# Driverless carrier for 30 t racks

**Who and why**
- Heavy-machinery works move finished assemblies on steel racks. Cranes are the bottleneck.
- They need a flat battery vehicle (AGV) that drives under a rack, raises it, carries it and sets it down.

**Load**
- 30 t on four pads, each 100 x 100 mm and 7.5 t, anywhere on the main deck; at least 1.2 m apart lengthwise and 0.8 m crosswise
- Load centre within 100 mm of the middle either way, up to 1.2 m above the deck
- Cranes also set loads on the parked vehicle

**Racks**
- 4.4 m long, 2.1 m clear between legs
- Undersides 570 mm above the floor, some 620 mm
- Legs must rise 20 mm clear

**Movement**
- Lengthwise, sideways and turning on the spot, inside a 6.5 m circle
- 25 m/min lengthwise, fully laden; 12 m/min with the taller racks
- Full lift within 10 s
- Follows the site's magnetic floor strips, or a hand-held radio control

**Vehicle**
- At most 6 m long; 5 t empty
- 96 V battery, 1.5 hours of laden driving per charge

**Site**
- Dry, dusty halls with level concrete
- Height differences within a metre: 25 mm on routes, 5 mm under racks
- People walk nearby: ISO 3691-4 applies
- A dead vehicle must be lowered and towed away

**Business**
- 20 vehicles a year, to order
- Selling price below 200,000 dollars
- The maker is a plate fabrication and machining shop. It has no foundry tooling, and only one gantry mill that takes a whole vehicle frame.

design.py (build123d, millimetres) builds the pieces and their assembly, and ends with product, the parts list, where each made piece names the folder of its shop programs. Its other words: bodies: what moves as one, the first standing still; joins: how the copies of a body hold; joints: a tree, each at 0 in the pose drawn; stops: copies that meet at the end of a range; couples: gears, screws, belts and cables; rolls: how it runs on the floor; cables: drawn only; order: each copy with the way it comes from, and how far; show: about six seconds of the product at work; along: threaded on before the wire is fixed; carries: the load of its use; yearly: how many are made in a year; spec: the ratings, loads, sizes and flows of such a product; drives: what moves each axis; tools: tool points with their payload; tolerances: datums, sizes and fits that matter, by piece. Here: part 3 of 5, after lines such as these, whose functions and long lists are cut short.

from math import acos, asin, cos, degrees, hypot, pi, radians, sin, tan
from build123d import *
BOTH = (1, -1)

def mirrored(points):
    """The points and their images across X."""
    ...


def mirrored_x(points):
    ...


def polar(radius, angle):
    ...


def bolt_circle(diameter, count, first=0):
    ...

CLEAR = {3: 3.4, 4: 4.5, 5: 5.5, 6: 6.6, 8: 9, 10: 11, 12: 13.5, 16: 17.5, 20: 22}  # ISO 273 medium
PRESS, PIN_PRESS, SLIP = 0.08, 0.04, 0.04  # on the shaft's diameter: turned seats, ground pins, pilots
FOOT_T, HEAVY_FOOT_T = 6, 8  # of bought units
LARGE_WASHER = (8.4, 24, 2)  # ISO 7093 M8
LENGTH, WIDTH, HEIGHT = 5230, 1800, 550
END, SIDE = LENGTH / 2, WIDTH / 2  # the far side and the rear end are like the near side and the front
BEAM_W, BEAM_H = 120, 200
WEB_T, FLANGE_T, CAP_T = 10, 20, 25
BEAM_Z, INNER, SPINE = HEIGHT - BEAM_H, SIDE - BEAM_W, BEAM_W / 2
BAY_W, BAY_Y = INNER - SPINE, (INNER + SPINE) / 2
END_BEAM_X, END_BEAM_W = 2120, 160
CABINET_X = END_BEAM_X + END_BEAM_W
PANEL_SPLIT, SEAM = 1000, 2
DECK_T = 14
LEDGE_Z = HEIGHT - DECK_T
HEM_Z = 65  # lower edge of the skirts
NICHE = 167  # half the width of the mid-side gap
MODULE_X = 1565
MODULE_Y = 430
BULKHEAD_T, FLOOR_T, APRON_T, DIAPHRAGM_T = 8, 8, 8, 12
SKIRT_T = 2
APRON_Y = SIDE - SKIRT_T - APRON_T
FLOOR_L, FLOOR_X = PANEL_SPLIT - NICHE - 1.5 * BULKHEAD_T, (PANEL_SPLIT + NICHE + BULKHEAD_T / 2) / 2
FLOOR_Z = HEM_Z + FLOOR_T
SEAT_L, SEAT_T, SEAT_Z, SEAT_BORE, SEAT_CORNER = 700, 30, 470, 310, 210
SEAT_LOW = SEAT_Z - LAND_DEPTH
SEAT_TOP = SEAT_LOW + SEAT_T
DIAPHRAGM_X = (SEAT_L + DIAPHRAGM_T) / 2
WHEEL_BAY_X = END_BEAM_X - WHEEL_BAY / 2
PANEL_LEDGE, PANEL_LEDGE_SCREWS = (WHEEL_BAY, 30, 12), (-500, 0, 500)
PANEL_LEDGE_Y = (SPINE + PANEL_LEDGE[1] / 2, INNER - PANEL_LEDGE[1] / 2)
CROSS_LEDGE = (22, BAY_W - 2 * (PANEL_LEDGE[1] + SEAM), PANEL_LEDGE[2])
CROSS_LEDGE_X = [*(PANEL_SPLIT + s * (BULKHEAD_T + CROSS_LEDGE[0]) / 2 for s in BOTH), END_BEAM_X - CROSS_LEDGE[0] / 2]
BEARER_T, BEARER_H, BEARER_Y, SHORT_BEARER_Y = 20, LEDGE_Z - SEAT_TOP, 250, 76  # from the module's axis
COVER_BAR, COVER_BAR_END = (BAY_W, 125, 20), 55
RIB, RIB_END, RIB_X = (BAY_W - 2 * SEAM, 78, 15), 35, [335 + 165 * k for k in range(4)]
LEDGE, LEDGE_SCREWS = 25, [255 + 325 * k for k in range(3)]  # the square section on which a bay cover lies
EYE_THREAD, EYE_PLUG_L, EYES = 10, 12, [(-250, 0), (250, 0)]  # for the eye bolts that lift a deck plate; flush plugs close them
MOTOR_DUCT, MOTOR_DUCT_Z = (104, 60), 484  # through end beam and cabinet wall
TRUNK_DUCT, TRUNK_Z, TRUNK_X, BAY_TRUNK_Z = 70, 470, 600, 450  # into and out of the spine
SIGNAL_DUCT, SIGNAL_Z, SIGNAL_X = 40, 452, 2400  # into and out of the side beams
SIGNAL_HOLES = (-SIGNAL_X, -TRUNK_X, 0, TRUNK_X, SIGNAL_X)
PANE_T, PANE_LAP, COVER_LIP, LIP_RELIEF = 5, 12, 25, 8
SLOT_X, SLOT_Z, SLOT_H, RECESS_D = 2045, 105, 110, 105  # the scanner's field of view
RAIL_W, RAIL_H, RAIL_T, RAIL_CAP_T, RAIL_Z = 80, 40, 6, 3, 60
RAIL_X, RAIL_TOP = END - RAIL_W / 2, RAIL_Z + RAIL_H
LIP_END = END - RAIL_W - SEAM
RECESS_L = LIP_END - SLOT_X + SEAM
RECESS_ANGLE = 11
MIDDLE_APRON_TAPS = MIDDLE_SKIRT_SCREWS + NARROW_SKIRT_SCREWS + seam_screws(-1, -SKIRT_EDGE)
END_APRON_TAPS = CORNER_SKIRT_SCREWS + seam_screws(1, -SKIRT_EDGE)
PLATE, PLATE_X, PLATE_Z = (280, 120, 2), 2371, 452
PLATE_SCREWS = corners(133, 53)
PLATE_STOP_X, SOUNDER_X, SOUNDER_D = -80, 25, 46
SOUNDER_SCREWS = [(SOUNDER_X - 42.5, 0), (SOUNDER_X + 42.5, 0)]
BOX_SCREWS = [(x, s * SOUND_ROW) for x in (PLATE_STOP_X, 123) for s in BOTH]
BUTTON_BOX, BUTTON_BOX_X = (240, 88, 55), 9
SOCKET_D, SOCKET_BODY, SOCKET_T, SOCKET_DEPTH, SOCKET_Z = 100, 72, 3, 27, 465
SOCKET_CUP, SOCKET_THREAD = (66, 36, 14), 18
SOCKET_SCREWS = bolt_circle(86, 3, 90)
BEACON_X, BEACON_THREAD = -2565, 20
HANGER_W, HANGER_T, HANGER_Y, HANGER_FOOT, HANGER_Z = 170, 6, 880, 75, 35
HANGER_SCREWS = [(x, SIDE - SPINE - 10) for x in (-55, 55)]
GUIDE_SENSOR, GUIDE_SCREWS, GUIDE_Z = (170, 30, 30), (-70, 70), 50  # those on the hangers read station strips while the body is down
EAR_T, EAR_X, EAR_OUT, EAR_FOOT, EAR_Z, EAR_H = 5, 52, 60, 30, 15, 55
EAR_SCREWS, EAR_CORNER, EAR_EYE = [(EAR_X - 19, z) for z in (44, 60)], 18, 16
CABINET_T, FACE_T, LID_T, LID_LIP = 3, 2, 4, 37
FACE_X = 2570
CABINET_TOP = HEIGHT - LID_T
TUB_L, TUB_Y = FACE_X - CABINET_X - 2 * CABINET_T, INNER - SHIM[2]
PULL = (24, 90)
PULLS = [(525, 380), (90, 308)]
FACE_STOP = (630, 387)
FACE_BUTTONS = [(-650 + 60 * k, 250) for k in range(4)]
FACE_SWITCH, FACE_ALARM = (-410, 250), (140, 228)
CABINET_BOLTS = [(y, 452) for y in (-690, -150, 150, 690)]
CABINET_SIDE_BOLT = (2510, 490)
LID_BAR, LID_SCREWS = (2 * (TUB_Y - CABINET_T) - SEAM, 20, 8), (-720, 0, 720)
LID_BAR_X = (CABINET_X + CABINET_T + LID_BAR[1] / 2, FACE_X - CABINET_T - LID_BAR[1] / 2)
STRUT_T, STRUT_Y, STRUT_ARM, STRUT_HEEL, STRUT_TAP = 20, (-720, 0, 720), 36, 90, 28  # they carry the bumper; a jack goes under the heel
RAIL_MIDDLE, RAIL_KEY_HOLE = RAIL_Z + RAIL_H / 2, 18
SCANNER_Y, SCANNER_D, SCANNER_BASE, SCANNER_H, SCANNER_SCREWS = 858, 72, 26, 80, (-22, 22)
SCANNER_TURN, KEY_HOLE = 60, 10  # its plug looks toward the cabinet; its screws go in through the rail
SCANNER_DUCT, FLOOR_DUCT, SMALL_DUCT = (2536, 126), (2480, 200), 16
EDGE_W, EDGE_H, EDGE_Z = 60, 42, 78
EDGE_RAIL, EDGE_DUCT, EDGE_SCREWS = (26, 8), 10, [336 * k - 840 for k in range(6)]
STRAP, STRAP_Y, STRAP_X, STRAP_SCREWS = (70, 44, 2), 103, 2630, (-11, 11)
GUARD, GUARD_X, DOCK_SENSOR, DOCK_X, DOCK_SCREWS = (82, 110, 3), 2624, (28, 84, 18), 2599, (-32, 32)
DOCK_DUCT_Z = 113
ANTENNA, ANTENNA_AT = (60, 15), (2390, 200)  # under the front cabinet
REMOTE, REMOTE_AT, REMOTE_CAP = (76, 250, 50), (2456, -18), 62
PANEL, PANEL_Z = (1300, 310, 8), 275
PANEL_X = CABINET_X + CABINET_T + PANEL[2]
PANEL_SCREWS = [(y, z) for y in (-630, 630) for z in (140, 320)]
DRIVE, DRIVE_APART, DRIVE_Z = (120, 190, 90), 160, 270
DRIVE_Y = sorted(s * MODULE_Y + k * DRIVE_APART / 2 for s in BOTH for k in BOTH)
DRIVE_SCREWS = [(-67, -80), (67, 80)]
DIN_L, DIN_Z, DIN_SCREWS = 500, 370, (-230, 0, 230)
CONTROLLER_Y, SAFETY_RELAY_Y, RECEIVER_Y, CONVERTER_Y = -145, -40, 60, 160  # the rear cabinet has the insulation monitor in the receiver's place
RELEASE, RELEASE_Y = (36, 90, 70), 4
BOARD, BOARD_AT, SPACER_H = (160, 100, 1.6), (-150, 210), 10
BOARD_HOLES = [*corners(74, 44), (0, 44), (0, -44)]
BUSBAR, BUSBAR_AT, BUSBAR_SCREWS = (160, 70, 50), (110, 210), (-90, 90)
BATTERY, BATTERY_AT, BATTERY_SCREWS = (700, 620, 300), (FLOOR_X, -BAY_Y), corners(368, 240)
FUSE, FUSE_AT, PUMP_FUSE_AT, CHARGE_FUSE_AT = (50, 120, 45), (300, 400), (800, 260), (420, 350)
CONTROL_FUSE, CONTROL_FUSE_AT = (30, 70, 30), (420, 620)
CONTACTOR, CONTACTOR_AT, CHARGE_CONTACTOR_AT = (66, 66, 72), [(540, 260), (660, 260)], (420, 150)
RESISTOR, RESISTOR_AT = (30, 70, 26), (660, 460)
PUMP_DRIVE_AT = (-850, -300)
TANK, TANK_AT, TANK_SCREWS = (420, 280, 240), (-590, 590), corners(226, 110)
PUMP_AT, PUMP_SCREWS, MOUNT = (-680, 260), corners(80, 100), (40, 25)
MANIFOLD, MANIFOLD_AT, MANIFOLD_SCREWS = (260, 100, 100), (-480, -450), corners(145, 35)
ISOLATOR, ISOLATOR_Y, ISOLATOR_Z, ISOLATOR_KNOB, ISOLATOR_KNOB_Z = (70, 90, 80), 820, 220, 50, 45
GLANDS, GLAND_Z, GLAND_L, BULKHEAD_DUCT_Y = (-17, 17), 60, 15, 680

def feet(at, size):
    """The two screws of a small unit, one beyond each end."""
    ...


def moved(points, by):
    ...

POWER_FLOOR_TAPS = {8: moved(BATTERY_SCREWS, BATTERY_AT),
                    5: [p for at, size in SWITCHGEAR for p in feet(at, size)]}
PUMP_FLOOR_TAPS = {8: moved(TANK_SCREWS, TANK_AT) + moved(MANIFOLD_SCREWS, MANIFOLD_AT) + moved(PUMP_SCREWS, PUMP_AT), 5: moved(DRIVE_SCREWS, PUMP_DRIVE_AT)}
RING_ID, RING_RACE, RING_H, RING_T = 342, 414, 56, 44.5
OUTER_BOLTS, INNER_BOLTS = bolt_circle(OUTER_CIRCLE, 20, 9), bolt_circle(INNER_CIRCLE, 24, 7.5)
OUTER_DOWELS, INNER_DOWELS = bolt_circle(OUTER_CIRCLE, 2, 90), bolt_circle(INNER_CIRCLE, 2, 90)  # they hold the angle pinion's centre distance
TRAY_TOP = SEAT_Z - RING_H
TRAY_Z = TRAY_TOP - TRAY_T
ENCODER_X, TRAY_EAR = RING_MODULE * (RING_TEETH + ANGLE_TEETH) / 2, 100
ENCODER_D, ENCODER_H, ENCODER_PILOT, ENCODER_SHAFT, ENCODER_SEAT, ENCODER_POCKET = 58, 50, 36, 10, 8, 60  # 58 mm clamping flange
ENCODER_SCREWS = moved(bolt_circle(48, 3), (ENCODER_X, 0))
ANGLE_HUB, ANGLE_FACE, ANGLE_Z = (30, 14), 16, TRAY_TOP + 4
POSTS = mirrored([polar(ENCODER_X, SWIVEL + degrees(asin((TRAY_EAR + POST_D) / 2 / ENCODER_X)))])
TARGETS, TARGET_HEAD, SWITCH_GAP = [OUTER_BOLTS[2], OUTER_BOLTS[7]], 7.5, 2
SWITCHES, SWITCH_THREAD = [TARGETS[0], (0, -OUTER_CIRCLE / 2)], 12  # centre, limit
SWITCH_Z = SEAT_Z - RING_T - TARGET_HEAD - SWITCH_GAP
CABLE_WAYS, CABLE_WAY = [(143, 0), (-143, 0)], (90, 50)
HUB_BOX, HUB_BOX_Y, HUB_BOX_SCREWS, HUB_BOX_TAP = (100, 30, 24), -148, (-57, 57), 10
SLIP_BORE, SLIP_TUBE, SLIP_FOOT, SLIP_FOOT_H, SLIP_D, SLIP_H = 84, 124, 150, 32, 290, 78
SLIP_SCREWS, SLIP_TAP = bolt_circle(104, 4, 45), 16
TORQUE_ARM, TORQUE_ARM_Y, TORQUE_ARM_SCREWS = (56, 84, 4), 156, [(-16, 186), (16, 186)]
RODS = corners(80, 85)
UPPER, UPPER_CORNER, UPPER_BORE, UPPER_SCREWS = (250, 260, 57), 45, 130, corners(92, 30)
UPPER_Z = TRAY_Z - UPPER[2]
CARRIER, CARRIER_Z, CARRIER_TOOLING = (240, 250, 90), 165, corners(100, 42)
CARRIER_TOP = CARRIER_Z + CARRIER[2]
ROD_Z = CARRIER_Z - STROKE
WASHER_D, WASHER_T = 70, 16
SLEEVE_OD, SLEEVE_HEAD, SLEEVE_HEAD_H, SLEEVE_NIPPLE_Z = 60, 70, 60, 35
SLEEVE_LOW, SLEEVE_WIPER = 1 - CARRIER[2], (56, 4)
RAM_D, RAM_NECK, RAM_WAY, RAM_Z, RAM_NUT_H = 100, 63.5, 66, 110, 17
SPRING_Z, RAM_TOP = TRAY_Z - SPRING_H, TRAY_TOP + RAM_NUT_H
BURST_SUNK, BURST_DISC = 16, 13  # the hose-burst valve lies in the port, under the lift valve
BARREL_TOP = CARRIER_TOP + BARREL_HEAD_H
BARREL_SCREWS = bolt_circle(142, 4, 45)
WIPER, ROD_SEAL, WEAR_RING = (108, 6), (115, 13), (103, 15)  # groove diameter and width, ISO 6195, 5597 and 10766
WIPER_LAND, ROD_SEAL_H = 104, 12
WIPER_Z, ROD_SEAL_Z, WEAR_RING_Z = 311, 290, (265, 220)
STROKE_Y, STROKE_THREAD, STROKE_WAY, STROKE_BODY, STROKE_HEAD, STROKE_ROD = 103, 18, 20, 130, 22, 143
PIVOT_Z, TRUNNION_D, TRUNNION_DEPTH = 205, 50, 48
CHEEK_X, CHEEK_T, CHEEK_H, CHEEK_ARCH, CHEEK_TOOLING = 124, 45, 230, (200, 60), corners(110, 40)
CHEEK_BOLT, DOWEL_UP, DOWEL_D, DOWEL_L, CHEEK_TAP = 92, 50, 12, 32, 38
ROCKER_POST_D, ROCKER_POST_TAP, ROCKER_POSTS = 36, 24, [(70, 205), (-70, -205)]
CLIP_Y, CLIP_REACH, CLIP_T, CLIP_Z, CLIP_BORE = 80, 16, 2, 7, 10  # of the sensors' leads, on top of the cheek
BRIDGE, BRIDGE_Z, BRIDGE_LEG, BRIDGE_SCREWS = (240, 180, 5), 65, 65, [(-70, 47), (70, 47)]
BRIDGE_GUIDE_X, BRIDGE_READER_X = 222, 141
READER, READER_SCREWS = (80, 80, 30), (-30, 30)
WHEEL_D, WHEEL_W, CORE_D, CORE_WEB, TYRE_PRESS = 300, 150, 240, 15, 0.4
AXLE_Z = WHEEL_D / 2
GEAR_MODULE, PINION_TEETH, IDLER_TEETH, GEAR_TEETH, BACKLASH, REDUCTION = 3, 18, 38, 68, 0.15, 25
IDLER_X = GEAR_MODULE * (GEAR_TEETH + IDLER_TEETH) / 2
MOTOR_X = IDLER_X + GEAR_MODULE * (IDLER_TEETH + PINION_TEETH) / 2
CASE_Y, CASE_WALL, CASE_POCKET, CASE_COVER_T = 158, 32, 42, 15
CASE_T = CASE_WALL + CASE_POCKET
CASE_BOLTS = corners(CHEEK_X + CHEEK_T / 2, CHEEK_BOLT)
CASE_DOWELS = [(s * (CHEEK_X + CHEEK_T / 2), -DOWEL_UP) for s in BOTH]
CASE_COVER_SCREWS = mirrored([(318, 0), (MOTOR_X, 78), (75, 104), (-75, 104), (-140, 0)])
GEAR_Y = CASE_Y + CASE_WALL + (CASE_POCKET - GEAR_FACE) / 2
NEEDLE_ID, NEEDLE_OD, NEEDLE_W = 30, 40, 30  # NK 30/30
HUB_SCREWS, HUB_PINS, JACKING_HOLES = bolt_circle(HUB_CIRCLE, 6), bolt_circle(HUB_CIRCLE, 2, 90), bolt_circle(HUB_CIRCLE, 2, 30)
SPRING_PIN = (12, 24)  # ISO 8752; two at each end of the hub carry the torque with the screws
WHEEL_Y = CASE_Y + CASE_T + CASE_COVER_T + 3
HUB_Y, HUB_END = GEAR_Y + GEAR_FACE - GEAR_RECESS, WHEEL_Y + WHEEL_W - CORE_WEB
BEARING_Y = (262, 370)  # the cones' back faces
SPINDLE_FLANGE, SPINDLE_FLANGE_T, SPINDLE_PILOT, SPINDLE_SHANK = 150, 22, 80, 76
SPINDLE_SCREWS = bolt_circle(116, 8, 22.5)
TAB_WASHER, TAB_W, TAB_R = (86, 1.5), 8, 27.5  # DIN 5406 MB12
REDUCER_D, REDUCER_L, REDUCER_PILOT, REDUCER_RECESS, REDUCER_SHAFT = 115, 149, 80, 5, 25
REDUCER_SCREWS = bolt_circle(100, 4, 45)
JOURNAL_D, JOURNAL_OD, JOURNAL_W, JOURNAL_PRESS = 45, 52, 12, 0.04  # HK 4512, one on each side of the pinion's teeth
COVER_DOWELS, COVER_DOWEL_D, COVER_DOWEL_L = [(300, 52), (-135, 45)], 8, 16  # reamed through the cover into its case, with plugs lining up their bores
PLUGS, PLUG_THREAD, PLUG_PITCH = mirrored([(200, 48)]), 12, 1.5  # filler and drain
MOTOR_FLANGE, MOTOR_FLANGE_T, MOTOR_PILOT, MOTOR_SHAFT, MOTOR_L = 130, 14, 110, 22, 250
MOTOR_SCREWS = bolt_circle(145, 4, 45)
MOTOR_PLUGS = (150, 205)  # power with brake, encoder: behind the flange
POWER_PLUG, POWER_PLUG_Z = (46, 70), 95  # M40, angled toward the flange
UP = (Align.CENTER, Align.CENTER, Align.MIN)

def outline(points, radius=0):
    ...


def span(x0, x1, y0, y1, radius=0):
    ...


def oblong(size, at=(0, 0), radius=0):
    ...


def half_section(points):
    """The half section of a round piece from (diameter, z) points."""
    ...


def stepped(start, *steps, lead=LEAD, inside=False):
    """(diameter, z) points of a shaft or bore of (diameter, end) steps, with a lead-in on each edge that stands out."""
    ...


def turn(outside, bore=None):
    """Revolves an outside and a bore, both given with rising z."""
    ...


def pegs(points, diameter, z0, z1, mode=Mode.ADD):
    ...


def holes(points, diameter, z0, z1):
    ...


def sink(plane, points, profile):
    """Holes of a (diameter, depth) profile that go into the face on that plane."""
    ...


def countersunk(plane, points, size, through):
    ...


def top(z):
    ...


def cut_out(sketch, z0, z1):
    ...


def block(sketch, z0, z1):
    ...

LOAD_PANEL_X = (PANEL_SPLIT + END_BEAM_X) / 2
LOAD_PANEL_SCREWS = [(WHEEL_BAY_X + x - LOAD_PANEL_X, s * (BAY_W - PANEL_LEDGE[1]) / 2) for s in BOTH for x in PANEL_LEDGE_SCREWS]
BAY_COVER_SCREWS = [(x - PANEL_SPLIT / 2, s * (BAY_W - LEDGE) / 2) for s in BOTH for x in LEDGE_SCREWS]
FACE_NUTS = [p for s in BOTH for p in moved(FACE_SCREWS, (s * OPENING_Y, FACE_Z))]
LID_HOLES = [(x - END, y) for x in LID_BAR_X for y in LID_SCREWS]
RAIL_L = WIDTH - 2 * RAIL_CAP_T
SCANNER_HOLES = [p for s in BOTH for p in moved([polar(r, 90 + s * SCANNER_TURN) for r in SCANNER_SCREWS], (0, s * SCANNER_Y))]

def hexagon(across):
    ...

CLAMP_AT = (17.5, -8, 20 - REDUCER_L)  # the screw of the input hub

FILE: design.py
def make_servo_motor():
    """z = 0 on its flange: stator, then brake, then encoder; its plugs look toward -y."""
    half = MOTOR_FLANGE / 2
    with BuildPart() as piece:
        with BuildSketch(top(-MOTOR_FLANGE_T)) as frame:
            Rectangle(MOTOR_FLANGE, MOTOR_FLANGE)
            chamfer(frame.vertices(), 42)
        extrude(amount=MOTOR_FLANGE_T - 175)
        block(oblong((MOTOR_FLANGE, MOTOR_FLANGE), radius=10), -MOTOR_FLANGE_T, 0)
        turn(stepped(-MOTOR_L, (90, -222), (120, -175), lead=2))
        pegs([(0, 0)], MOTOR_PILOT - SLIP, 0, 5)
        for behind, d in zip(MOTOR_PLUGS, (36, 20)):
            add(Solid.make_cylinder(d / 2, 35, Plane((0, 10 - half, -behind), z_dir=(0, -1, 0))))
        pegs([(0, -POWER_PLUG_Z)], POWER_PLUG[0], -MOTOR_PLUGS[0] - POWER_PLUG[0] / 2, POWER_PLUG[1] - MOTOR_PLUGS[0])
        for d, z0, z1 in ((25.1, -240, 5), (72, -160, -30), (96, -205, -195), (44, -240, -232)):
            holes([(0, 0)], d, z0, z1)
        holes(MOTOR_SCREWS, CLEAR[8], -MOTOR_FLANGE_T, 0)
    return piece.part


def make_motor_rotor():
    """With the encoder's and the brake's discs."""
    with BuildPart() as piece:
        turn(stepped(-238, (40, -234), (25, -204), (92, -196), (25, -159.95), (71, -30.05), (25, 6), (MOTOR_SHAFT, 50), lead=0.5))
    return piece.part


# ---------------------------------------------------------------- Bought: on the body; panel devices have z = 0 on the panel's face
PANEL_THREAD, PANEL_REACH = 22, 14


def panel_device(front, behind=36):
    with BuildPart() as piece:
        turn([(18, -behind), (18, -PANEL_REACH), (PANEL_THREAD, -PANEL_REACH), (PANEL_THREAD, 0), *front])
    return piece.part


def make_stop_button():
    return panel_device([(30, 0), (30, 6), (44, 6), (46, 8), (46, 13), (40, 17), (24, 19)])


def make_push_button():
    return panel_device([(29, 0), (29, 2), (26, 4), (20, 4), (20, 5)])


def make_alarm():
    return panel_device([(70, 0), (70, 24), (62, 30), (46, 30)])


def make_alarm_lens():
    with BuildPart() as piece:
        turn([(46, 30), (46, 37), (38, 42), (20, 44)])
    return piece.part


def make_main_switch():
    with BuildPart() as piece:
        add(panel_device([(30, 0), (30, 2)]))
        block(oblong((48, 64), radius=5), 0, 4)
        pegs([(0, 0)], 34, 4, 12)
        block(oblong((10, 46), radius=3), 12, 24)
    return piece.part


def bush(hole, wall, length=None):
    """A rubber grommet whose lip snaps behind the wall; z = 0 under its flange."""
    end = -(length or wall + 3)
    sleeve = [(hole - 0.6, end)] if length else []
    with BuildPart() as piece:
        turn([*sleeve, (hole - 0.6, -wall - 3), (hole + 1.2, -wall - 0.1), (hole, -wall - 0.1), (hole, 0), (hole + 5, 0), (hole + 4, 2)],
             stepped(end, (hole - 3, 2), lead=0.5, inside=True))
    return piece.part


def liner(opening, wall):
    """An oblong grommet; opening gives its outline with so much room."""
    with BuildPart() as piece:
        for room, z0, z1 in ((5, 0, 2), (0, -wall - 0.1, 0), (1.2, -wall - 2, -wall - 0.1)):
            block(opening(room), z0, z1)
        cut_out(opening(-3), -wall - 2, 2)
    return piece.part


def make_cable_clip():
    with BuildPart() as piece:
        block(span(-6, CLIP_REACH, -6, 6), 0, CLIP_T)
        side = Plane.XZ.offset(6)
        add(Solid.make_cylinder(CLIP_Z, 12, Plane((CLIP_REACH, -6, CLIP_Z), z_dir=(0, 1, 0))))
        sink(side, [(CLIP_REACH, CLIP_Z)], [(CLIP_BORE, 0), (CLIP_BORE, 12)])
        holes([(0, 0)], CLEAR[6], 0, CLIP_T)
    return piece.part


def make_antenna():
    with BuildPart() as piece:
        turn([(ANTENNA[0], 0), (ANTENNA[0], ANTENNA[1] - 4), (ANTENNA[0] - 10, ANTENNA[1])])
    return piece.part


def make_panel_nut():
    with BuildPart() as piece:
        block(hexagon(27), -5, 0)
        holes([(0, 0)], PANEL_THREAD, -5, 0)
    return piece.part


def make_flush_pull():
    with BuildPart() as piece:
        block(oblong((PULL[0] + 6, PULL[1] + 6), radius=4), 0, 2)
        block(oblong((PULL[0] - 0.4, PULL[1] - 0.4), radius=2), -14, 0)
        cut_out(oblong((PULL[0] - 4, PULL[1] - 4), radius=2), -12, 2)
        for s in BOTH:  # barbs
            extrude(Plane.XZ * outline([(s * (PULL[0] / 2 + dx), z) for dx, z in ((-0.5, -FACE_T - 0.1), (0.6, -FACE_T - 0.1), (-0.5, -9))]), 15, both=True)
    return piece.part


def make_sounder():
    """z = 0 on the back of the control plate."""
    with BuildPart() as piece:
        turn([(40, -36), (40, -4), (SOUNDER_D, -4), (SOUNDER_D, 7), (SOUNDER_D - 4, 9), (34, 9), (32, 6), (14, 7.5)])
        block(oblong((98, 52), radius=12), -5, 0)
        holes(moved(SOUNDER_SCREWS, (-SOUNDER_X, 0)), 4, -5, 0)
    return piece.part

def make_button_box():
    """z = 0 on the back of the control plate."""
    depth = BUTTON_BOX[2]
    with BuildPart() as piece:
        block(oblong(BUTTON_BOX, (BUTTON_BOX_X, 0), 8), -depth, 0)
        cut_out(oblong((BUTTON_BOX[0] - 4, BUTTON_BOX[1] - 4), (BUTTON_BOX_X, 0), 6), 2 - depth, 0)
        pegs(BOX_SCREWS, 10, 2 - depth, 0)
        holes(BOX_SCREWS, 4, -10, 0)
        holes([(SIGNAL_X - PLATE_X, 0)], 24, -depth, 2 - depth)
    return piece.part


def make_range_sensor():
    with BuildPart() as piece:
        turn(stepped(-50, (12, -38), (SOCKET_THREAD, 0), (24, 4), (16, 6), lead=0.5))
    return piece.part


def make_beacon():
    with BuildPart() as piece:
        turn([(BEACON_THREAD, -18), (BEACON_THREAD, 0), (74, 0), (74, 10), (68, 12), (66, 34), (56, 45), (30, 50)])
    return piece.part


def make_scanner():
    with BuildPart() as piece:
        turn(stepped(0, (SCANNER_D, SCANNER_BASE), lead=2))
        holes([(0, y) for y in SCANNER_SCREWS], 5, 0, 12)
        add(Solid.make_cylinder(7, 18, Plane((4 - SCANNER_D / 2, 0, 13), z_dir=(-1, 0, 0))))  # M12 plug
    return piece.part


def make_scanner_hood():
    with BuildPart() as piece:
        turn([(SCANNER_D - 4, SCANNER_BASE), (SCANNER_D - 4, SCANNER_BASE + 10), (SCANNER_D - 14, SCANNER_H - 4), (SCANNER_D - 22, SCANNER_H)])
    return piece.part


def drilled_box(size, screws, radius=3):
    with BuildPart() as piece:
        block(oblong(size, radius=radius), 0, size[2])
        holes(screws, CLEAR[5], 0, size[2])
    return piece.part


def edge_rail_section(play=0):
    w, h = EDGE_RAIL[0] / 2 + play, EDGE_RAIL[1] + play
    return Plane.XZ * outline(mirrored([(h, w - 2), (4 - play, w), (4 - play, w - 1), (0, w - 1)]))


def make_edge_rail():
    with BuildPart() as piece:
        extrude(edge_rail_section(), SIDE - 5, both=True)
        countersunk(Plane.YZ.offset(EDGE_RAIL[1]), [(y, 0) for y in EDGE_SCREWS], 5, EDGE_RAIL[1])
        sink(Plane.YZ.offset(EDGE_RAIL[1]), [(FLOOR_DUCT[1], 0)], [(EDGE_DUCT, 0), (EDGE_DUCT, EDGE_RAIL[1])])
    return piece.part


def make_safety_edge():
    with BuildPart() as piece:
        with BuildSketch(Plane.XZ) as section:
            Rectangle(EDGE_W, EDGE_H, align=(Align.MIN, Align.CENTER))
            fillet(section.vertices().group_by(Axis.X)[-1], EDGE_H / 2 - 2)
        extrude(amount=SIDE, both=True)
        extrude(edge_rail_section(), SIDE - 4, both=True, mode=Mode.SUBTRACT)
        extrude(Plane.XZ * oblong((36, 28), (35, 0), 12), SIDE - 4, both=True, mode=Mode.SUBTRACT)
    return piece.part


def make_remote():
    w, length, h = REMOTE
    with BuildPart() as piece:
        with Locations((0, REMOTE_CAP / 2 - 10, 2)):
            Box(w - 4, length - REMOTE_CAP - 20, h - 6, align=UP)
        fillet(piece.edges().filter_by(Axis.Y), 10)
    return piece.part


def make_remote_guard():
    """The black end caps and the key strip between them."""
    w, length, h = REMOTE
    with BuildPart() as piece:
        for y, long in ((REMOTE_CAP / 2 - length / 2, REMOTE_CAP), (length / 2 - 10, 20)):
            with Locations((0, y, 0)):
                Box(w, long, h, align=UP)
        fillet(piece.edges().filter_by(Axis.Y), 16)
        block(oblong((34, length - 20)), h - 4, h)
        pegs([(x, y) for x in (-9, 9) for y in range(-40, 81, 30)], 12, h, h + 3)
        pegs([(0, 30 - length / 2)], 28, h, h + 10)  # stop knob
    return piece.part


def make_servo_drive():
    """On its back; motor and encoder plugs on the +y end, supply, bus and brake on the front."""
    w, h, d = DRIVE
    with BuildPart() as piece:
        block(oblong((w + 28, h), radius=4), 0, 6)
        block(oblong(DRIVE, radius=4), 6, d)
        for x, size in ((-20, (40, 24)), (20, (24, 16))):
            extrude(Plane.XZ.offset(-h / 2) * oblong(size, (x, 65)), 14, dir=(0, 1, 0))
        for at, size in (((0, -60), (44, 24)), ((-30, 50), (18, 14)), ((30, 50), (18, 14)), ((0, -10), (18, 14))):
            block(oblong(size, at), d, d + 12)
        holes(DRIVE_SCREWS, CLEAR[5], 0, 6)
    return piece.part


def make_din_rail():
    """EN 60715, 35 x 7.5."""
    with BuildPart() as piece:
        half = [(17.5, 7.5), (12.5, 7.5), (12.5, 1), (0, 1), (0, 0), (13.5, 0), (13.5, 6.5), (17.5, 6.5)]
        for s in BOTH:
            extrude(Plane.YZ * outline([(s * y, z) for y, z in half]), DIN_L / 2, both=True)
        holes([(x, 0) for x in DIN_SCREWS], CLEAR[5], 0, 1)
    return piece.part


def rail_unit(size):
    """A housing that snaps over the 35 mm rail, with a row of terminals above and below."""
    w, h, d = size
    with BuildPart() as piece:
        block(oblong(size, radius=2), 3, d)
        extrude(Plane.YZ * outline([(-19, 3), (19, 3), (16.9, 6.4), (17.6, 6.4), (17.6, 7.5), (-17.6, 7.5), (-17.6, 6.4), (-16.9, 6.4)]), w / 2, both=True,
                mode=Mode.SUBTRACT)
        for s in BOTH:
            block(oblong((w - 8, 14), (0, s * (h / 2 - 12))), d, d + 10)
    return piece.part


def two_studs(size):
    return [(0, s * size[1] / 4) for s in BOTH]


def on_feet(size):
    """The housing of a small unit, with a foot beyond each end."""
    block(oblong(size, radius=6), 0, size[2])
    block(oblong((22, size[1] + 36), radius=4), 0, FOOT_T)
    holes(feet((0, 0), size), CLEAR[5], 0, FOOT_T)


def footed(size):
    """Its terminal studs stand on top, under rubber boots."""
    with BuildPart() as piece:
        on_feet(size)
        pegs(two_studs(size), 14, size[2], size[2] + 14)
    return piece.part


KNOB_SIDE = Plane((-ISOLATOR[0] / 2, 0, ISOLATOR_KNOB_Z), z_dir=(-1, 0, 0))


def sealed_box():
    """A boss toward -x, and cable glands toward +x."""
    on_feet(ISOLATOR)
    add(Solid.make_cylinder(ISOLATOR_KNOB / 2, 24, KNOB_SIDE))
    for y in GLANDS:
        add(Solid.make_cylinder(13, GLAND_L, Plane((ISOLATOR[0] / 2, y, GLAND_Z), z_dir=(1, 0, 0))))


def make_isolator():
    with BuildPart() as piece:
        sealed_box()
        extrude(KNOB_SIDE * oblong((ISOLATOR_KNOB - 4, 10), radius=3), 42)
    return piece.part


def make_charging_inlet():
    with BuildPart() as piece:
        sealed_box()
        sink(KNOB_SIDE.offset(24), bolt_circle(22, 2), [(10, 0), (10, 20)])
    return piece.part


BUSBAR_STUDS = [(30 * k, s * 18) for s in BOTH for k in range(-2, 3)]


def make_busbar_block():
    with BuildPart() as piece:
        block(oblong(BUSBAR, radius=4), 0, BUSBAR[2])
        block(oblong((BUSBAR[0] + 40, 24), radius=4), 0, 6)
        holes([(x, 0) for x in BUSBAR_SCREWS], CLEAR[5], 0, 6)
        pegs(BUSBAR_STUDS, 14, BUSBAR[2], BUSBAR[2] + 10)
    return piece.part


def flanged_box(size, screws, radius):
    block(oblong(size, radius=radius), 0, size[2])
    block(oblong((2 * screws[0][0] + 28, 2 * screws[0][1] + 28), radius=6), 0, HEAVY_FOOT_T)
    holes(screws, CLEAR[8], 0, HEAVY_FOOT_T)


BATTERY_POSTS = [(-290, 250), (-200, 250), (-110, 250)]  # plus, minus, bus


def make_battery():
    length, width, height = BATTERY
    with BuildPart() as piece:
        flanged_box(BATTERY, BATTERY_SCREWS, 10)
        block(oblong((length + 10, width + 10), radius=12), height - 25, height)
        pegs(BATTERY_POSTS, 30, height, height + 20)
        for s in BOTH:  # lifting lugs
            extrude(Plane.XZ * oblong((60, 60), (s * 250, height + 10), 20), 5, both=True)
        sink(Plane.XZ.offset(5), [(s * 250, height + 20) for s in BOTH], [(24, 0), (24, 10)])
    return piece.part


TANK_PORTS = [(160, -90), (-150, -80)]  # suction, return filter


def make_oil_tank():
    height = TANK[2]
    with BuildPart() as piece:
        flanged_box(TANK, TANK_SCREWS, 15)
        pegs(TANK_PORTS[:1], 34, height, height + 20)
        pegs(TANK_PORTS[1:], 76, height, height + 40)
        pegs([(0, 70)], 50, height, height + 35)  # filler and breather
    return piece.part


PUMP_AXIS, PUMP_PORTS = 100, [(250, 22), (250, -22)]  # suction, G1/2 outlet
PUMP_GLANDS = (-82, -60, -38)


def make_pump_unit():
    """Motor, bell housing and gear pump along x, on feet."""
    with BuildPart() as piece:
        shell = half_section([(0, -170), (140, -170), (165, -150), (165, 140), (150, 140), (110, 205), (0, 205)])
        add(Pos(0, 0, PUMP_AXIS) * Rot(0, 90, 0) * revolve(shell, Axis.Z, mode=Mode.PRIVATE))
        block(oblong((200, 230), radius=10), 0, HEAVY_FOOT_T)
        block(oblong((180, 90)), HEAVY_FOOT_T, 40)
        block(oblong((90, 90), (250, 0), 10), PUMP_AXIS - 45, PUMP_AXIS + 45)
        block(oblong((80, 70), (-60, 0), 6), PUMP_AXIS + 70, PUMP_AXIS + 115)  # terminal box
        for x in PUMP_GLANDS:
            add(Solid.make_cylinder(9, 15, Plane((x, -35, PUMP_AXIS + 95), z_dir=(0, -1, 0))))
        pegs(PUMP_PORTS, 28, PUMP_AXIS + 45, PUMP_AXIS + 65)
        holes(PUMP_SCREWS, CLEAR[8], 0, HEAVY_FOOT_T)
    return piece.part


def make_rubber_mount():
    with BuildPart() as piece:
        turn([(8, -FLOOR_T), (8, 0), (MOUNT[0], 0), (MOUNT[0], MOUNT[1])])
        holes([(0, 0)], 8, MOUNT[1] - 10, MOUNT[1])
    return piece.part


MANIFOLD_PORTS = [(x, -25) for x in (-90, -30, 30, 90)]
MANIFOLD_FEEDS = [(60, 25), (-60, 25)]  # pressure, return


def make_manifold():
    height = MANIFOLD[2]
    with BuildPart() as piece:
        flanged_box(MANIFOLD, MANIFOLD_SCREWS, 3)
        pegs(MANIFOLD_PORTS + MANIFOLD_FEEDS, 24, height, height + 20)
        for x, _ in MANIFOLD_PORTS:  # coils
            add(Solid.make_cylinder(20, 60, Plane((x, -MANIFOLD[1] / 2, 55), z_dir=(0, -1, 0))))
    return piece.part


# ---------------------------------------------------------------- Where each copy stands
def facing_x(x, y=0, z=0):
    return Location(Plane((x, y, z), x_dir=(0, 1, 0), z_dir=(1, 0, 0)))


def facing_y(y, way=1, x=0, z=0):
    return Location(Plane((x, y, z), x_dir=(-way, 0, 0), z_dir=(0, way, 0)))


def each(frames, places):
    return [frame * place for frame in frames for place in places]


def on(points, z=0):
    return [Pos(x, y, z) for x, y in points]


def beneath(points, z=0):
    return [Pos(x, y, z) * Rot(180, 0, 0) for x, y in points]


HERE, TURNED = Location(), Rot(0, 0, 180)
TWICE = [HERE, TURNED]  # front then rear; far side then near side
QUARTERS = [(1, 1), (1, -1), (-1, 1), (-1, -1)]
MODULES = [Pos(sx * MODULE_X, sy * MODULE_Y) * (HERE if sy > 0 else TURNED) for sx, sy in QUARTERS]
CASE = Location(Plane((0, CASE_Y, AXLE_Z), x_dir=(1, 0, 0), z_dir=(0, 1, 0)))
HALVES = each(MODULES, TWICE)
CASES = each(HALVES, [CASE])
REDUCERS = each(CASES, [Pos(MOTOR_X, 0)])
MOTORS = each(REDUCERS, [Pos(0, 0, -REDUCER_L)])
PLATES = [Location(Plane((sx * PLATE_X, sy * SIDE, PLATE_Z), x_dir=(sx, 0, 0), z_dir=(0, sy, 0))) for sx, sy in QUARTERS]
FACES = each(TWICE, [facing_x(FACE_X)])
PANELS = each(TWICE, [facing_x(PANEL_X)])
BOARDS = each(PANELS, [Pos(*BOARD_AT, SPACER_H)])
RAILS = each(TWICE, [Pos(RAIL_X, 0, RAIL_MIDDLE)])
SOCKETS = each(TWICE, [facing_y(SIDE, z=SOCKET_Z)])
EARS = each(TWICE, [facing_y(HANGER_Y)])
SIDE_GUIDES = each(TWICE, [facing_y(HANGER_Y - HANGER_T, -1, z=GUIDE_Z)])
BRIDGES = each(HALVES, [Pos(CHEEK_X + CHEEK_T, 0, BRIDGE_Z)])
MODULE_GUIDES = each(BRIDGES, [Pos(BRIDGE_GUIDE_X, 0) * Rot(180, 0, 90)])
SCANNERS = each(RAILS, [Pos(0, s * SCANNER_Y, RAIL_H / 2) * Rot(0, 0, s * SCANNER_TURN) for s in BOTH])
CLIP_AT = (CHEEK_X + CHEEK_T / 2, CLIP_Y, AXLE_Z + CHEEK_H / 2)
READER_PLACE = BRIDGES[1] * Pos(BRIDGE_READER_X, 0) * Rot(180, 0, 0)
ISOLATOR_PLACE, INLET_PLACE = (Location(Plane((NICHE, s * ISOLATOR_Y, ISOLATOR_Z), x_dir=(0, -s, 0), z_dir=(-1, 0, 0))) for s in BOTH)
HOMEWARD = [Pos(sx * MODULE_X, sy * MODULE_Y) * TWICE[sx < 0] for sx, sy in QUARTERS]  # on a module's axis, +x toward its cabinet
SLEEVES = each(MODULES, [Pos(x, y, CARRIER_TOP) * Rot(0, 0, 90 if y > 0 else -90) for x, y in RODS])
SENSOR_BOXES = each(HALVES, beneath([(0, HUB_BOX_Y)], TRAY_Z))
LOAD_PANELS = each(TWICE, on(mirrored([(LOAD_PANEL_X, BAY_Y)]), LEDGE_Z))
BAY_COVERS = each(TWICE, on(mirrored([(PANEL_SPLIT / 2, BAY_Y)]), LEDGE_Z))
LIDS = each(TWICE, [Pos(END, 0, HEIGHT)])
FACE_DEVICES = [*mirrored_x([FACE_STOP]), *FACE_BUTTONS, FACE_SWITCH, FACE_ALARM]


def flank(inside, thickness, x=0, ways=(1,)):
    """Flat pieces along the four quarters of the sides, between y = inside and inside + thickness."""
    return [facing_y(sy * (inside + thickness * (sx * way == sy)), -sx * way, x=sx * x) for sx, sy in QUARTERS for way in ways]


def flank_screws(points):
    return [facing_y(sy * SIDE, sy, sx * x, z) for sx, sy in QUARTERS for x, z in points]


def bearers(y, z, ways=(1,)):
    """Upright pieces to both sides of each module's axis; way 1 turns their +x toward the bulkhead."""
    return [facing_y(sy * MODULE_Y + s * y - sx * way * BEARER_T / 2, sx * way, sx * WHEEL_BAY_X, z) for sx, sy in QUARTERS for s in BOTH for way in ways]


def recess_wall(sx, sy):
    dx, dy = polar(RECESS_L / 2, RECESS_ANGLE)
    centre = (sx * (SLOT_X - SEAM / 2 + dx), sy * (SIDE - SKIRT_T - dy), SLOT_Z + SLOT_H / 2)
    return Location(Plane(centre, x_dir=(sx * dx, -sy * dy, 0), z_dir=(-sx * dy, -sy * dx, 0)))


PLACES = {
    # Frame
    "Outer web": each(TWICE, [facing_y(SIDE - WEB_T)]),
    "Inner web": each(TWICE, [facing_y(INNER)]),
    "Bottom flange": each(TWICE, [Pos(0, SIDE - SPINE, BEAM_Z)]),
    "Beacon flange": [Pos(0, SIDE - SPINE, HEIGHT - FLANGE_T)],
    "Top flange": [Pos(0, SPINE - SIDE, HEIGHT - FLANGE_T)],
    "Beam cap": each(TWICE, [facing_x(x, SIDE - SPINE, HEIGHT - BEAM_H / 2) for x in (END - CAP_T, -END)]),
    "Tow plug": each(TWICE, [facing_x(END, s * (SIDE - SPINE), HEIGHT - BEAM_H / 2) for s in BOTH]),
    "Spine web": each(TWICE, [facing_y(SPINE - WEB_T)]),
    "Spine flange": [Pos(0, 0, z) for z in (BEAM_Z, HEIGHT - FLANGE_T)],
    "End web": each(TWICE, [facing_x(END_BEAM_X)]),
    "Cabinet web": each(TWICE, [facing_x(CABINET_X - WEB_T)]),
    "End flange": each(TWICE, [Pos(END_BEAM_X + END_BEAM_W / 2, 0, z) for z in (BEAM_Z, HEIGHT - FLANGE_T)]),
    "Module seat": each(MODULES, [Pos(0, 0, SEAT_LOW)]),
    "Diaphragm": each(MODULES, [facing_x(s * DIAPHRAGM_X - DIAPHRAGM_T / 2, BAY_Y - MODULE_Y) for s in BOTH]),
    "Reader bulkhead": [facing_x(NICHE)],
    "Bulkhead": [TURNED * facing_x(NICHE), *each(TWICE, [facing_x(PANEL_SPLIT - BULKHEAD_T / 2)])],
    "Power floor": [Pos(FLOOR_X, 0, HEM_Z)],
    "Pump floor": [Pos(-FLOOR_X, 0, HEM_Z)],
    "Middle apron": flank(APRON_Y, APRON_T),
    "End apron": flank(APRON_Y, APRON_T),
    "Ledge": [place for pair in zip(flank(SPINE, LEDGE), flank(INNER - LEDGE, LEDGE)) for place in pair],
    "Panel ledge": [Pos(sx * WHEEL_BAY_X, sy * y, LEDGE_Z - PANEL_LEDGE[2]) for sx, sy in QUARTERS for y in PANEL_LEDGE_Y],
    "Cross ledge": [Pos(sx * x, sy * BAY_Y, LEDGE_Z - CROSS_LEDGE[2]) for sx, sy in QUARTERS for x in CROSS_LEDGE_X],
    "Deck bearer": bearers(BEARER_Y, SEAT_TOP),
    "Short bearer": bearers(SHORT_BEARER_Y, SEAT_TOP, BOTH),
    "Cover bar": each(TWICE, [facing_x(-COVER_BAR[2] / 2, BAY_Y, LEDGE_Z)]),
    "Bumper strut": each(TWICE, [facing_y(y + STRUT_T / 2, -1) for y in STRUT_Y]),
    # Deck, skirts and side fittings
    "Load panel": LOAD_PANELS,
    "Bay cover": BAY_COVERS,
    "Cover rib": each(BAY_COVERS, [facing_x(x - PANEL_SPLIT / 2 - RIB[2] / 2) for x in RIB_X]),
    "Panel rib": bearers(SHORT_BEARER_Y, SEAT_TOP + BEARER_H / 2),
    "Eye plug": each(LOAD_PANELS + BAY_COVERS, on(EYES, DECK_T)),
    "Deck screw": each(LOAD_PANELS, on(LOAD_PANEL_SCREWS, DECK_T)) + each(BAY_COVERS, on(BAY_COVER_SCREWS, DECK_T)),
    "Middle skirt": flank(SIDE - SKIRT_T, SKIRT_T),
    "Narrow skirt": flank(SIDE - SKIRT_T, SKIRT_T),
    "Wheel cover": [facing_y(sy * SIDE, -sy, sx * MODULE_X) for sx, sy in QUARTERS],
    "Window pane": flank(SIDE - SKIRT_T - PANE_T, PANE_T, MODULE_X, BOTH),
    "Right corner skirt": each(TWICE, [facing_y(SIDE, -1)]),
    "Left corner skirt": each(TWICE, [facing_y(-SIDE)]),
    "Recess shelf": [Pos(sx * (LIP_END - RECESS_L / 2), sy * (SIDE - SKIRT_T - RECESS_D / 2), z) for sx, sy in QUARTERS
                     for z in (SLOT_Z - SKIRT_T, SLOT_Z + SLOT_H)],
    "Recess wall": [recess_wall(*q) for q in QUARTERS],
    "Skirt screw": flank_screws(MIDDLE_APRON_TAPS + END_APRON_TAPS),
    "Control plate": PLATES,
    "Plate screw": each(PLATES, on(PLATE_SCREWS, PLATE[2])),
    "Side stop button": each(PLATES, [Pos(PLATE_STOP_X, 0, PLATE[2])]),
    "Side button nut": each(PLATES, [Pos(PLATE_STOP_X, 0)]),
    "Sounder": each(PLATES, [Pos(SOUNDER_X, 0)]),
    "Sounder screw": each(PLATES, on(SOUNDER_SCREWS, PLATE[2])),
    "Button box": PLATES,
    "Box screw": each(PLATES, on(BOX_SCREWS, PLATE[2])),
    "Side socket": SOCKETS,
    "Socket screw": each(SOCKETS, on(SOCKET_SCREWS, SOCKET_T)),
    "Range sensor": each(SOCKETS, [Pos(0, 0, SOCKET_T - SOCKET_CUP[2])]),
    "Beacon": [Pos(BEACON_X, SIDE - SPINE, HEIGHT)],
    "Hanger": each(TWICE, [facing_y(HANGER_Y, -1)]),
    "Hanger screw": each(TWICE, beneath(HANGER_SCREWS, BEAM_Z - HANGER_T)),
    "Guard ear": EARS,
    "Ear screw": each(EARS, on(EAR_SCREWS, EAR_T)),
    "Guide sensor": MODULE_GUIDES + SIDE_GUIDES,
    "Guide sensor screw": each(MODULE_GUIDES + SIDE_GUIDES, on([(x, 0) for x in GUIDE_SCREWS], GUIDE_SENSOR[2])),
    "Tag reader": [READER_PLACE],
    "Reader screw": each([READER_PLACE], on([(0, y) for y in READER_SCREWS], READER[2])),
    # Cabinets and bumpers
    "Cabinet tub": each(TWICE, [Pos(CABINET_X + CABINET_T, 0, RAIL_TOP)]),
    "Cabinet back": each(TWICE, [facing_x(CABINET_X)]),
    "Cabinet front": each(TWICE, [facing_x(FACE_X - CABINET_T)]),
    "Lid bar": each(TWICE, [Pos(x, 0, CABINET_TOP - LID_BAR[2]) * Rot(0, 0, 90) for x in LID_BAR_X]),
    "Cabinet bolt": each(TWICE, [facing_x(CABINET_X + CABINET_T, y, z) for y, z in CABINET_BOLTS]),
    "Cabinet side bolt": each(TWICE, [facing_y(s * (TUB_Y - CABINET_T - LARGE_WASHER[2]), -s, *CABINET_SIDE_BOLT) for s in BOTH]),
    "Cabinet washer": each(TWICE, [facing_y(s * (TUB_Y - CABINET_T), -s, *CABINET_SIDE_BOLT) for s in BOTH]),
    "Cabinet shim": each(TWICE, [facing_y(s * INNER, -s, *CABINET_SIDE_BOLT) for s in BOTH]),
    "Face nut": each(FACES, beneath(FACE_NUTS, -CABINET_T)),
    "Drive plate nut": each(PANELS, beneath(PANEL_SCREWS, -PANEL[2] - CABINET_T)),
    "Cabinet lid": LIDS,
    "Lid screw": each(LIDS, on(LID_HOLES)),
    "Button panel": FACES,
    "Alarm panel": FACES,
    "Face screw": each(FACES, on(FACE_NUTS, FACE_T)),
    "Flush pull": each(FACES, on([(s * y, z) for s in BOTH for y, z in PULLS], FACE_T)),
    "Stop button": each(FACES, on(mirrored_x([FACE_STOP]), FACE_T)),
    "Start button": each(FACES, on(FACE_BUTTONS[:1], FACE_T)),
    "Push button": each(FACES, on(FACE_BUTTONS[1:], FACE_T)),
    "Main switch": each(FACES, on([FACE_SWITCH], FACE_T)),
    "Alarm": each(FACES, on([FACE_ALARM], FACE_T)),
    "Alarm lens": each(FACES, on([FACE_ALARM], FACE_T)),
    "Panel nut": each(FACES, on(FACE_DEVICES)),
    "Bumper rail": RAILS,
    "Rail cap": each(RAILS, [facing_y(s * RAIL_L / 2, s) for s in BOTH]),
    "Rail screw": each(TWICE, [facing_x(END - RAIL_W + RAIL_T, y, RAIL_MIDDLE) for y in STRUT_Y]),
    "Edge rail": each(TWICE, [Pos(END, 0, EDGE_Z)]),
    "Edge screw": each(TWICE, [facing_x(END + EDGE_RAIL[1], y, EDGE_Z) for y in EDGE_SCREWS]),
    "Safety edge": each(TWICE, [Pos(END, 0, EDGE_Z)]),
    "Edge strap": each(TWICE, on(mirrored([(STRAP_X, STRAP_Y)]), RAIL_TOP)),
    "Strap screw": each(TWICE, on([(DOCK_X, s * STRAP_Y + y) for s in BOTH for y in STRAP_SCREWS], RAIL_TOP + STRAP[2])),
    "Sensor guard": each(TWICE, [Pos(GUARD_X, 0, RAIL_TOP)]),
    "Docking sensor": each(TWICE, [Pos(DOCK_X, 0, RAIL_TOP + GUARD[2])]),
    "Docking screw": each(TWICE, on([(DOCK_X, y) for y in DOCK_SCREWS], RAIL_TOP + GUARD[2] + DOCK_SENSOR[2])),
    "Scanner": SCANNERS,
    "Scanner hood": SCANNERS,
    "Scanner screw": each(RAILS, beneath(SCANNER_HOLES, RAIL_H / 2 - RAIL_T)),
    "Antenna": beneath([ANTENNA_AT], RAIL_TOP),
    "Remote": [Pos(*REMOTE_AT, HEIGHT)],
    "Remote guard": [Pos(*REMOTE_AT, HEIGHT)],
    # Controls
    "Drive plate": each(PANELS, [Pos(0, 0, -PANEL[2])]),
    "Drive plate screw": each(PANELS, on(PANEL_SCREWS)),
    "Servo drive": each(PANELS, on([(y, DRIVE_Z) for y in DRIVE_Y])),
    "Drive screw": each(PANELS, on([p for y in DRIVE_Y for p in moved(DRIVE_SCREWS, (y, DRIVE_Z))], FOOT_T)),
    "Mounting rail": each(PANELS, [Pos(0, DIN_Z)]),
    "Mounting rail screw": each(PANELS, on([(y, DIN_Z) for y in DIN_SCREWS], 1)),
    "Controller": [PANELS[0] * Pos(CONTROLLER_Y, DIN_Z)],
    "Remote IO": [PANELS[1] * Pos(CONTROLLER_Y, DIN_Z)],
    "Safety relay": each(PANELS, [Pos(SAFETY_RELAY_Y, DIN_Z)]),
    "Receiver": [PANELS[0] * Pos(RECEIVER_Y, DIN_Z)],
    "Insulation monitor": [PANELS[1] * Pos(RECEIVER_Y, DIN_Z)],
    "Brake release": each(PANELS, [Pos(RELEASE_Y, DIN_Z)]),
    "Converter": each(PANELS, [Pos(CONVERTER_Y, DIN_Z)]),
    "Busbar block": each(PANELS, [Pos(*BUSBAR_AT)]),
    "Busbar screw": each(PANELS, on([(BUSBAR_AT[0] + y, BUSBAR_AT[1]) for y in BUSBAR_SCREWS], FOOT_T)),
    "Brake board": BOARDS,
    "Board spacer": each(BOARDS, on(BOARD_HOLES, -SPACER_H)),
    "Board screw": each(BOARDS, on(BOARD_HOLES, BOARD[2])),
    # Supply and hydraulics
    "Battery": on([BATTERY_AT], FLOOR_Z),
    "Main fuse": on([FUSE_AT], FLOOR_Z),
    "Pump fuse": on([PUMP_FUSE_AT], FLOOR_Z),
    "Control fuse": on([CONTROL_FUSE_AT], FLOOR_Z),
    "Charge fuse": on([CHARGE_FUSE_AT], FLOOR_Z),
    "Charge contactor": on([CHARGE_CONTACTOR_AT], FLOOR_Z),
    "Isolator": [ISOLATOR_PLACE],
    "Charging inlet": [INLET_PLACE],
    "Isolator screw": each([ISOLATOR_PLACE, INLET_PLACE], on(feet((0, 0), ISOLATOR), FOOT_T)),
    "Contactor": on(CONTACTOR_AT, FLOOR_Z),
    "Precharge unit": on([RESISTOR_AT], FLOOR_Z),
    "Oil tank": on([TANK_AT], FLOOR_Z),
    "Manifold": on([MANIFOLD_AT], FLOOR_Z),
    "Rubber mount": on(moved(PUMP_SCREWS, PUMP_AT), FLOOR_Z),
    "Pump unit": on([PUMP_AT], FLOOR_Z + MOUNT[1]),
    "Pump drive": on([PUMP_DRIVE_AT], FLOOR_Z),
    "Floor screw": on(POWER_FLOOR_TAPS[8] + moved(TANK_SCREWS, TANK_AT) + moved(MANIFOLD_SCREWS, MANIFOLD_AT), FLOOR_Z + HEAVY_FOOT_T),
    "Pump screw": on(moved(PUMP_SCREWS, PUMP_AT), FLOOR_Z + MOUNT[1] + HEAVY_FOOT_T),
    "Switchgear screw": on(POWER_FLOOR_TAPS[5] + PUMP_FLOOR_TAPS[5], FLOOR_Z + FOOT_T),
    # Cable bushes
    "Small bush": each(TWICE, [Pos(*FLOOR_DUCT, RAIL_TOP + CABINET_T), *(facing_y(s * (TUB_Y - CABINET_T), -s, *SCANNER_DUCT) for s in BOTH)]),
    "Docking bush": each(FACES, [Pos(0, DOCK_DUCT_Z)]),
    "Edge bush": each(TWICE, [facing_x(END - RAIL_W, FLOOR_DUCT[1], EDGE_Z) * Rot(180, 0, 0)]),
    "Signal bush": each(TWICE, [facing_y(INNER, -1, x, SIGNAL_Z) for x in SIGNAL_HOLES]),
    "Trunk bush": each(TWICE, [facing_y(SPINE, 1, s * TRUNK_X, BAY_TRUNK_Z) for s in BOTH]),
    "Trunk sleeve": each(TWICE, [facing_x(CABINET_X, 0, TRUNK_Z)]),
    "Bulkhead bush": [TURNED * facing_x(-NICHE, s * BULKHEAD_DUCT_Y, ISOLATOR_Z) for s in BOTH],
    "Duct liner": each(TWICE, [face * Pos(s * MODULE_Y, MOTOR_DUCT_Z) for face in (facing_x(CABINET_X), TURNED * facing_x(-END_BEAM_X)) for s in BOTH]),
    # Swivel
    "Outer ring": each(MODULES, [Pos(0, 0, TRAY_TOP)]),
    "Inner ring": each(MODULES, [Pos(0, 0, TRAY_TOP)]),
    "Outer ring screw": each(MODULES, on(OUTER_BOLTS, SEAT_TOP)),
    "Inner ring screw": each(MODULES, beneath(INNER_BOLTS, TRAY_Z)),
    "Outer ring dowel": each(MODULES, on(OUTER_DOWELS, SEAT_Z - DOWEL_L / 2)),
    "Inner ring dowel": each(MODULES, on(INNER_DOWELS, TRAY_TOP - DOWEL_L / 2)),
    "Target bolt": each(MODULES, beneath(TARGETS, SEAT_Z - RING_T)),
    "Stop post": each(MODULES, on(POSTS, SEAT_LOW)),
    "Post screw": each(MODULES, on(POSTS, SEAT_TOP)),
    "Tray": each(MODULES, [Pos(0, 0, TRAY_Z)]),
    "Tray liner": each(MODULES, on(CABLE_WAYS, TRAY_TOP)),
    "Angle encoder": each(MODULES, [Pos(ENCODER_X, 0, TRAY_TOP - ENCODER_SEAT)]),
    "Encoder shaft": each(MODULES, [Pos(ENCODER_X, 0, TRAY_TOP - ENCODER_SEAT)]),
    "Encoder screw": each(MODULES, on(ENCODER_SCREWS, TRAY_TOP)),
    "Angle pinion": each(MODULES, [Pos(ENCODER_X, 0, ANGLE_Z)]),
    "Pinion set screw": each(MODULES, [facing_x(ENCODER_X + ANGLE_HUB[0] / 2, 0, ANGLE_Z + ANGLE_HUB[1] / 2)]),

    "Proximity switch": each(MODULES, on(SWITCHES, SWITCH_Z)),
    "Sensor box": SENSOR_BOXES,
    "Sensor box screw": each(SENSOR_BOXES, on([(x, 0) for x in HUB_BOX_SCREWS], 4)),
    "Slip ring rotor": each(MODULES, [Pos(0, 0, TRAY_TOP)]),
    "Slip ring stator": each(HOMEWARD, [Pos(0, 0, TRAY_TOP)]),
    "Slip ring screw": each(MODULES, on(SLIP_SCREWS, TRAY_TOP + SLIP_H)),
    "Torque arm": each(MODULES, [Pos(0, 0, SEAT_TOP)]),
    "Torque arm screw": each(MODULES, on(TORQUE_ARM_SCREWS, SEAT_TOP + TORQUE_ARM[2])),
    # Lift
    "Guide rod": each(MODULES, on(RODS, ROD_Z)),
    "Rod screw": each(MODULES, on(RODS, TRAY_TOP)),
    "Stop washer": each(MODULES, on(RODS, ROD_Z - WASHER_T)),
    "Washer screw": each(MODULES, beneath(RODS, ROD_Z - WASHER_T)),
    "Disc springs": each(MODULES, [Pos(0, 0, SPRING_Z)]),
    "Upper carrier": each(MODULES, [Pos(0, 0, UPPER_Z)]),
    "Ram": each(MODULES, [Pos(0, 0, RAM_Z)]),
    "Carrier screw": each(MODULES, on(UPPER_SCREWS, TRAY_TOP - 17)),
    "Ram nut": each(MODULES, [Pos(0, 0, TRAY_TOP)]),
    "Burst valve": each(MODULES, [Pos(0, 0, RAM_TOP - BURST_SUNK)]),
    "Lift valve": each(MODULES, [Pos(0, 0, RAM_TOP)]),
    "Stroke sensor": each(MODULES, [Pos(0, STROKE_Y, TRAY_TOP)]),
    "Stroke rod": each(MODULES, [Pos(0, STROKE_Y, CARRIER_TOP)]),
    "Lower carrier": each(MODULES, [Pos(0, 0, CARRIER_Z)]),
    "Guide sleeve": SLEEVES,
    "Sleeve wiper": each(SLEEVES, on([(0, 0)], SLEEVE_HEAD_H - SLEEVE_WIPER[1]) + beneath([(0, 0)], SLEEVE_LOW + SLEEVE_WIPER[1])),
    "Sleeve nipple": each(SLEEVES, [facing_x(SLEEVE_HEAD / 2, 0, SLEEVE_NIPPLE_Z)]),
    "Barrel": each(MODULES, [Pos(0, 0, CARRIER_TOP)]),
    "Barrel screw": each(MODULES, on(BARREL_SCREWS, BARREL_TOP - 9)),
    "Wiper": each(MODULES, [Pos(0, 0, WIPER_Z)]),
    "Rod seal": each(MODULES, [Pos(0, 0, ROD_SEAL_Z + ROD_SEAL[1] - ROD_SEAL_H)]),
    "Wear ring": each(MODULES, [Pos(0, 0, z) for z in WEAR_RING_Z]),
    # Rocker
    "Rocker post": each(MODULES, on(ROCKER_POSTS, TRAY_Z)),
    "Rocker post screw": each(MODULES, on(ROCKER_POSTS, TRAY_TOP - 13)),
    "Trunnion": each(HALVES, [facing_x(CARRIER[0] / 2, 0, PIVOT_Z)]),
    "Cheek": each(HALVES, [facing_x(CHEEK_X, 0, AXLE_Z)]),
    "Pivot bush": each(HALVES, [facing_x(CHEEK_X, 0, PIVOT_Z)]),
    "Dowel": each(CASES, on(CASE_DOWELS, -DOWEL_L / 2)),
    "Sensor bridge": BRIDGES,
    "Bridge screw": each(BRIDGES, [facing_x(BRIDGE[2], y, z) for y, z in BRIDGE_SCREWS]),
    "Pivot nipple": each(HALVES, [Pos(CLIP_AT[0], 0, CLIP_AT[2])]),
    "Cable clip": each(HALVES, [Pos(*CLIP_AT)]),
    "Clip screw": each(HALVES, [Pos(*CLIP_AT) * Pos(0, 0, CLIP_T)]),
    # Wheel drive
    "Gear case": CASES,
    "Case bolt": each(CASES, on(CASE_BOLTS, CASE_T)),
    "Case cover": each(CASES, [Pos(0, 0, CASE_T)]),
    "Cover screw": each(CASES, on(CASE_COVER_SCREWS, CASE_T + CASE_COVER_T)),
    "Cover dowel": each(CASES, on(COVER_DOWELS, CASE_T - COVER_DOWEL_L / 2)),
    "Grease plug": each(CASES, on(PLUGS, CASE_T + CASE_COVER_T)),
    "Hub seal": each(CASES, [Pos(0, 0, CASE_T)]),
    "Spindle": CASES,
    "Spindle screw": each(CASES, beneath(SPINDLE_SCREWS, 13 - SPINDLE_FLANGE_T)),
    "Servo motor": MOTORS,
    "Motor rotor": MOTORS,
    "Motor screw": each(MOTORS, beneath(MOTOR_SCREWS, -MOTOR_FLANGE_T)),
    "Reducer": REDUCERS,
    "Reducer input": REDUCERS,
    "Reducer output": REDUCERS,
    "Reducer screw": each(REDUCERS, on(REDUCER_SCREWS, CASE_WALL - 11)),
    "Clamp screw": each(REDUCERS, [facing_y(CLAMP_AT[1], -1, *CLAMP_AT[::2])]),
    "Pinion": REDUCERS,
    "Pinion bearing": each(REDUCERS, [Pos(0, 0, z) for z in (CASE_WALL - JOURNAL_W - 1, CASE_T)]),
    "Idler pin": each(CASES, [Pos(IDLER_X, 0, CASE_WALL)]),
    "Idler": each(CASES, [Pos(IDLER_X, 0, CASE_WALL + CASE_POCKET / 2) * Rot(0, 0, 180 / IDLER_TEETH)]),
    "Needle bearing": each(CASES, [Pos(IDLER_X, 0, CASE_WALL + (CASE_POCKET - NEEDLE_W) / 2)]),
    "Wheel gear": each(CASES, [Pos(0, 0, GEAR_Y - CASE_Y)]),
    "Gear screw": each(CASES, beneath(HUB_SCREWS, GEAR_Y - CASE_Y + 13)),
    "Hub": each(CASES, [Pos(0, 0, HUB_Y - CASE_Y)]),
    "Hub pin": each(CASES, [place for y in (HUB_Y, HUB_END) for place in on(HUB_PINS, y - CASE_Y - SPRING_PIN[1] / 2)]),
    "Bearing cone": each(CASES, on([(0, 0)], BEARING_Y[0] - CASE_Y) + beneath([(0, 0)], BEARING_Y[1] - CASE_Y)),
    "Bearing cup": each(CASES, on([(0, 0)], BEARING_Y[0] - CASE_Y) + beneath([(0, 0)], BEARING_Y[1] - CASE_Y)),
    "Tab washer": each(CASES, [Pos(0, 0, BEARING_Y[1] - CASE_Y)]),
    "Locknut": each(CASES, [Pos(0, 0, BEARING_Y[1] - CASE_Y + TAB_WASHER[1])]),
    "Wheel core": each(CASES, [Pos(0, 0, WHEEL_Y - CASE_Y)]),
    "Tyre": each(CASES, [Pos(0, 0, WHEEL_Y - CASE_Y)]),
    "Tyre band": each(CASES, [Pos(0, 0, WHEEL_Y - CASE_Y)]),
    "Wheel screw": each(CASES, on(HUB_SCREWS, WHEEL_Y - CASE_Y + WHEEL_W)),
}

# Screws are class 10.9; in metal they are set with medium threadlocker, which also seals those that reach a gear room.
CAP, BUTTON, SUNK = "ISO4762", "ISO7380", "ISO10642"
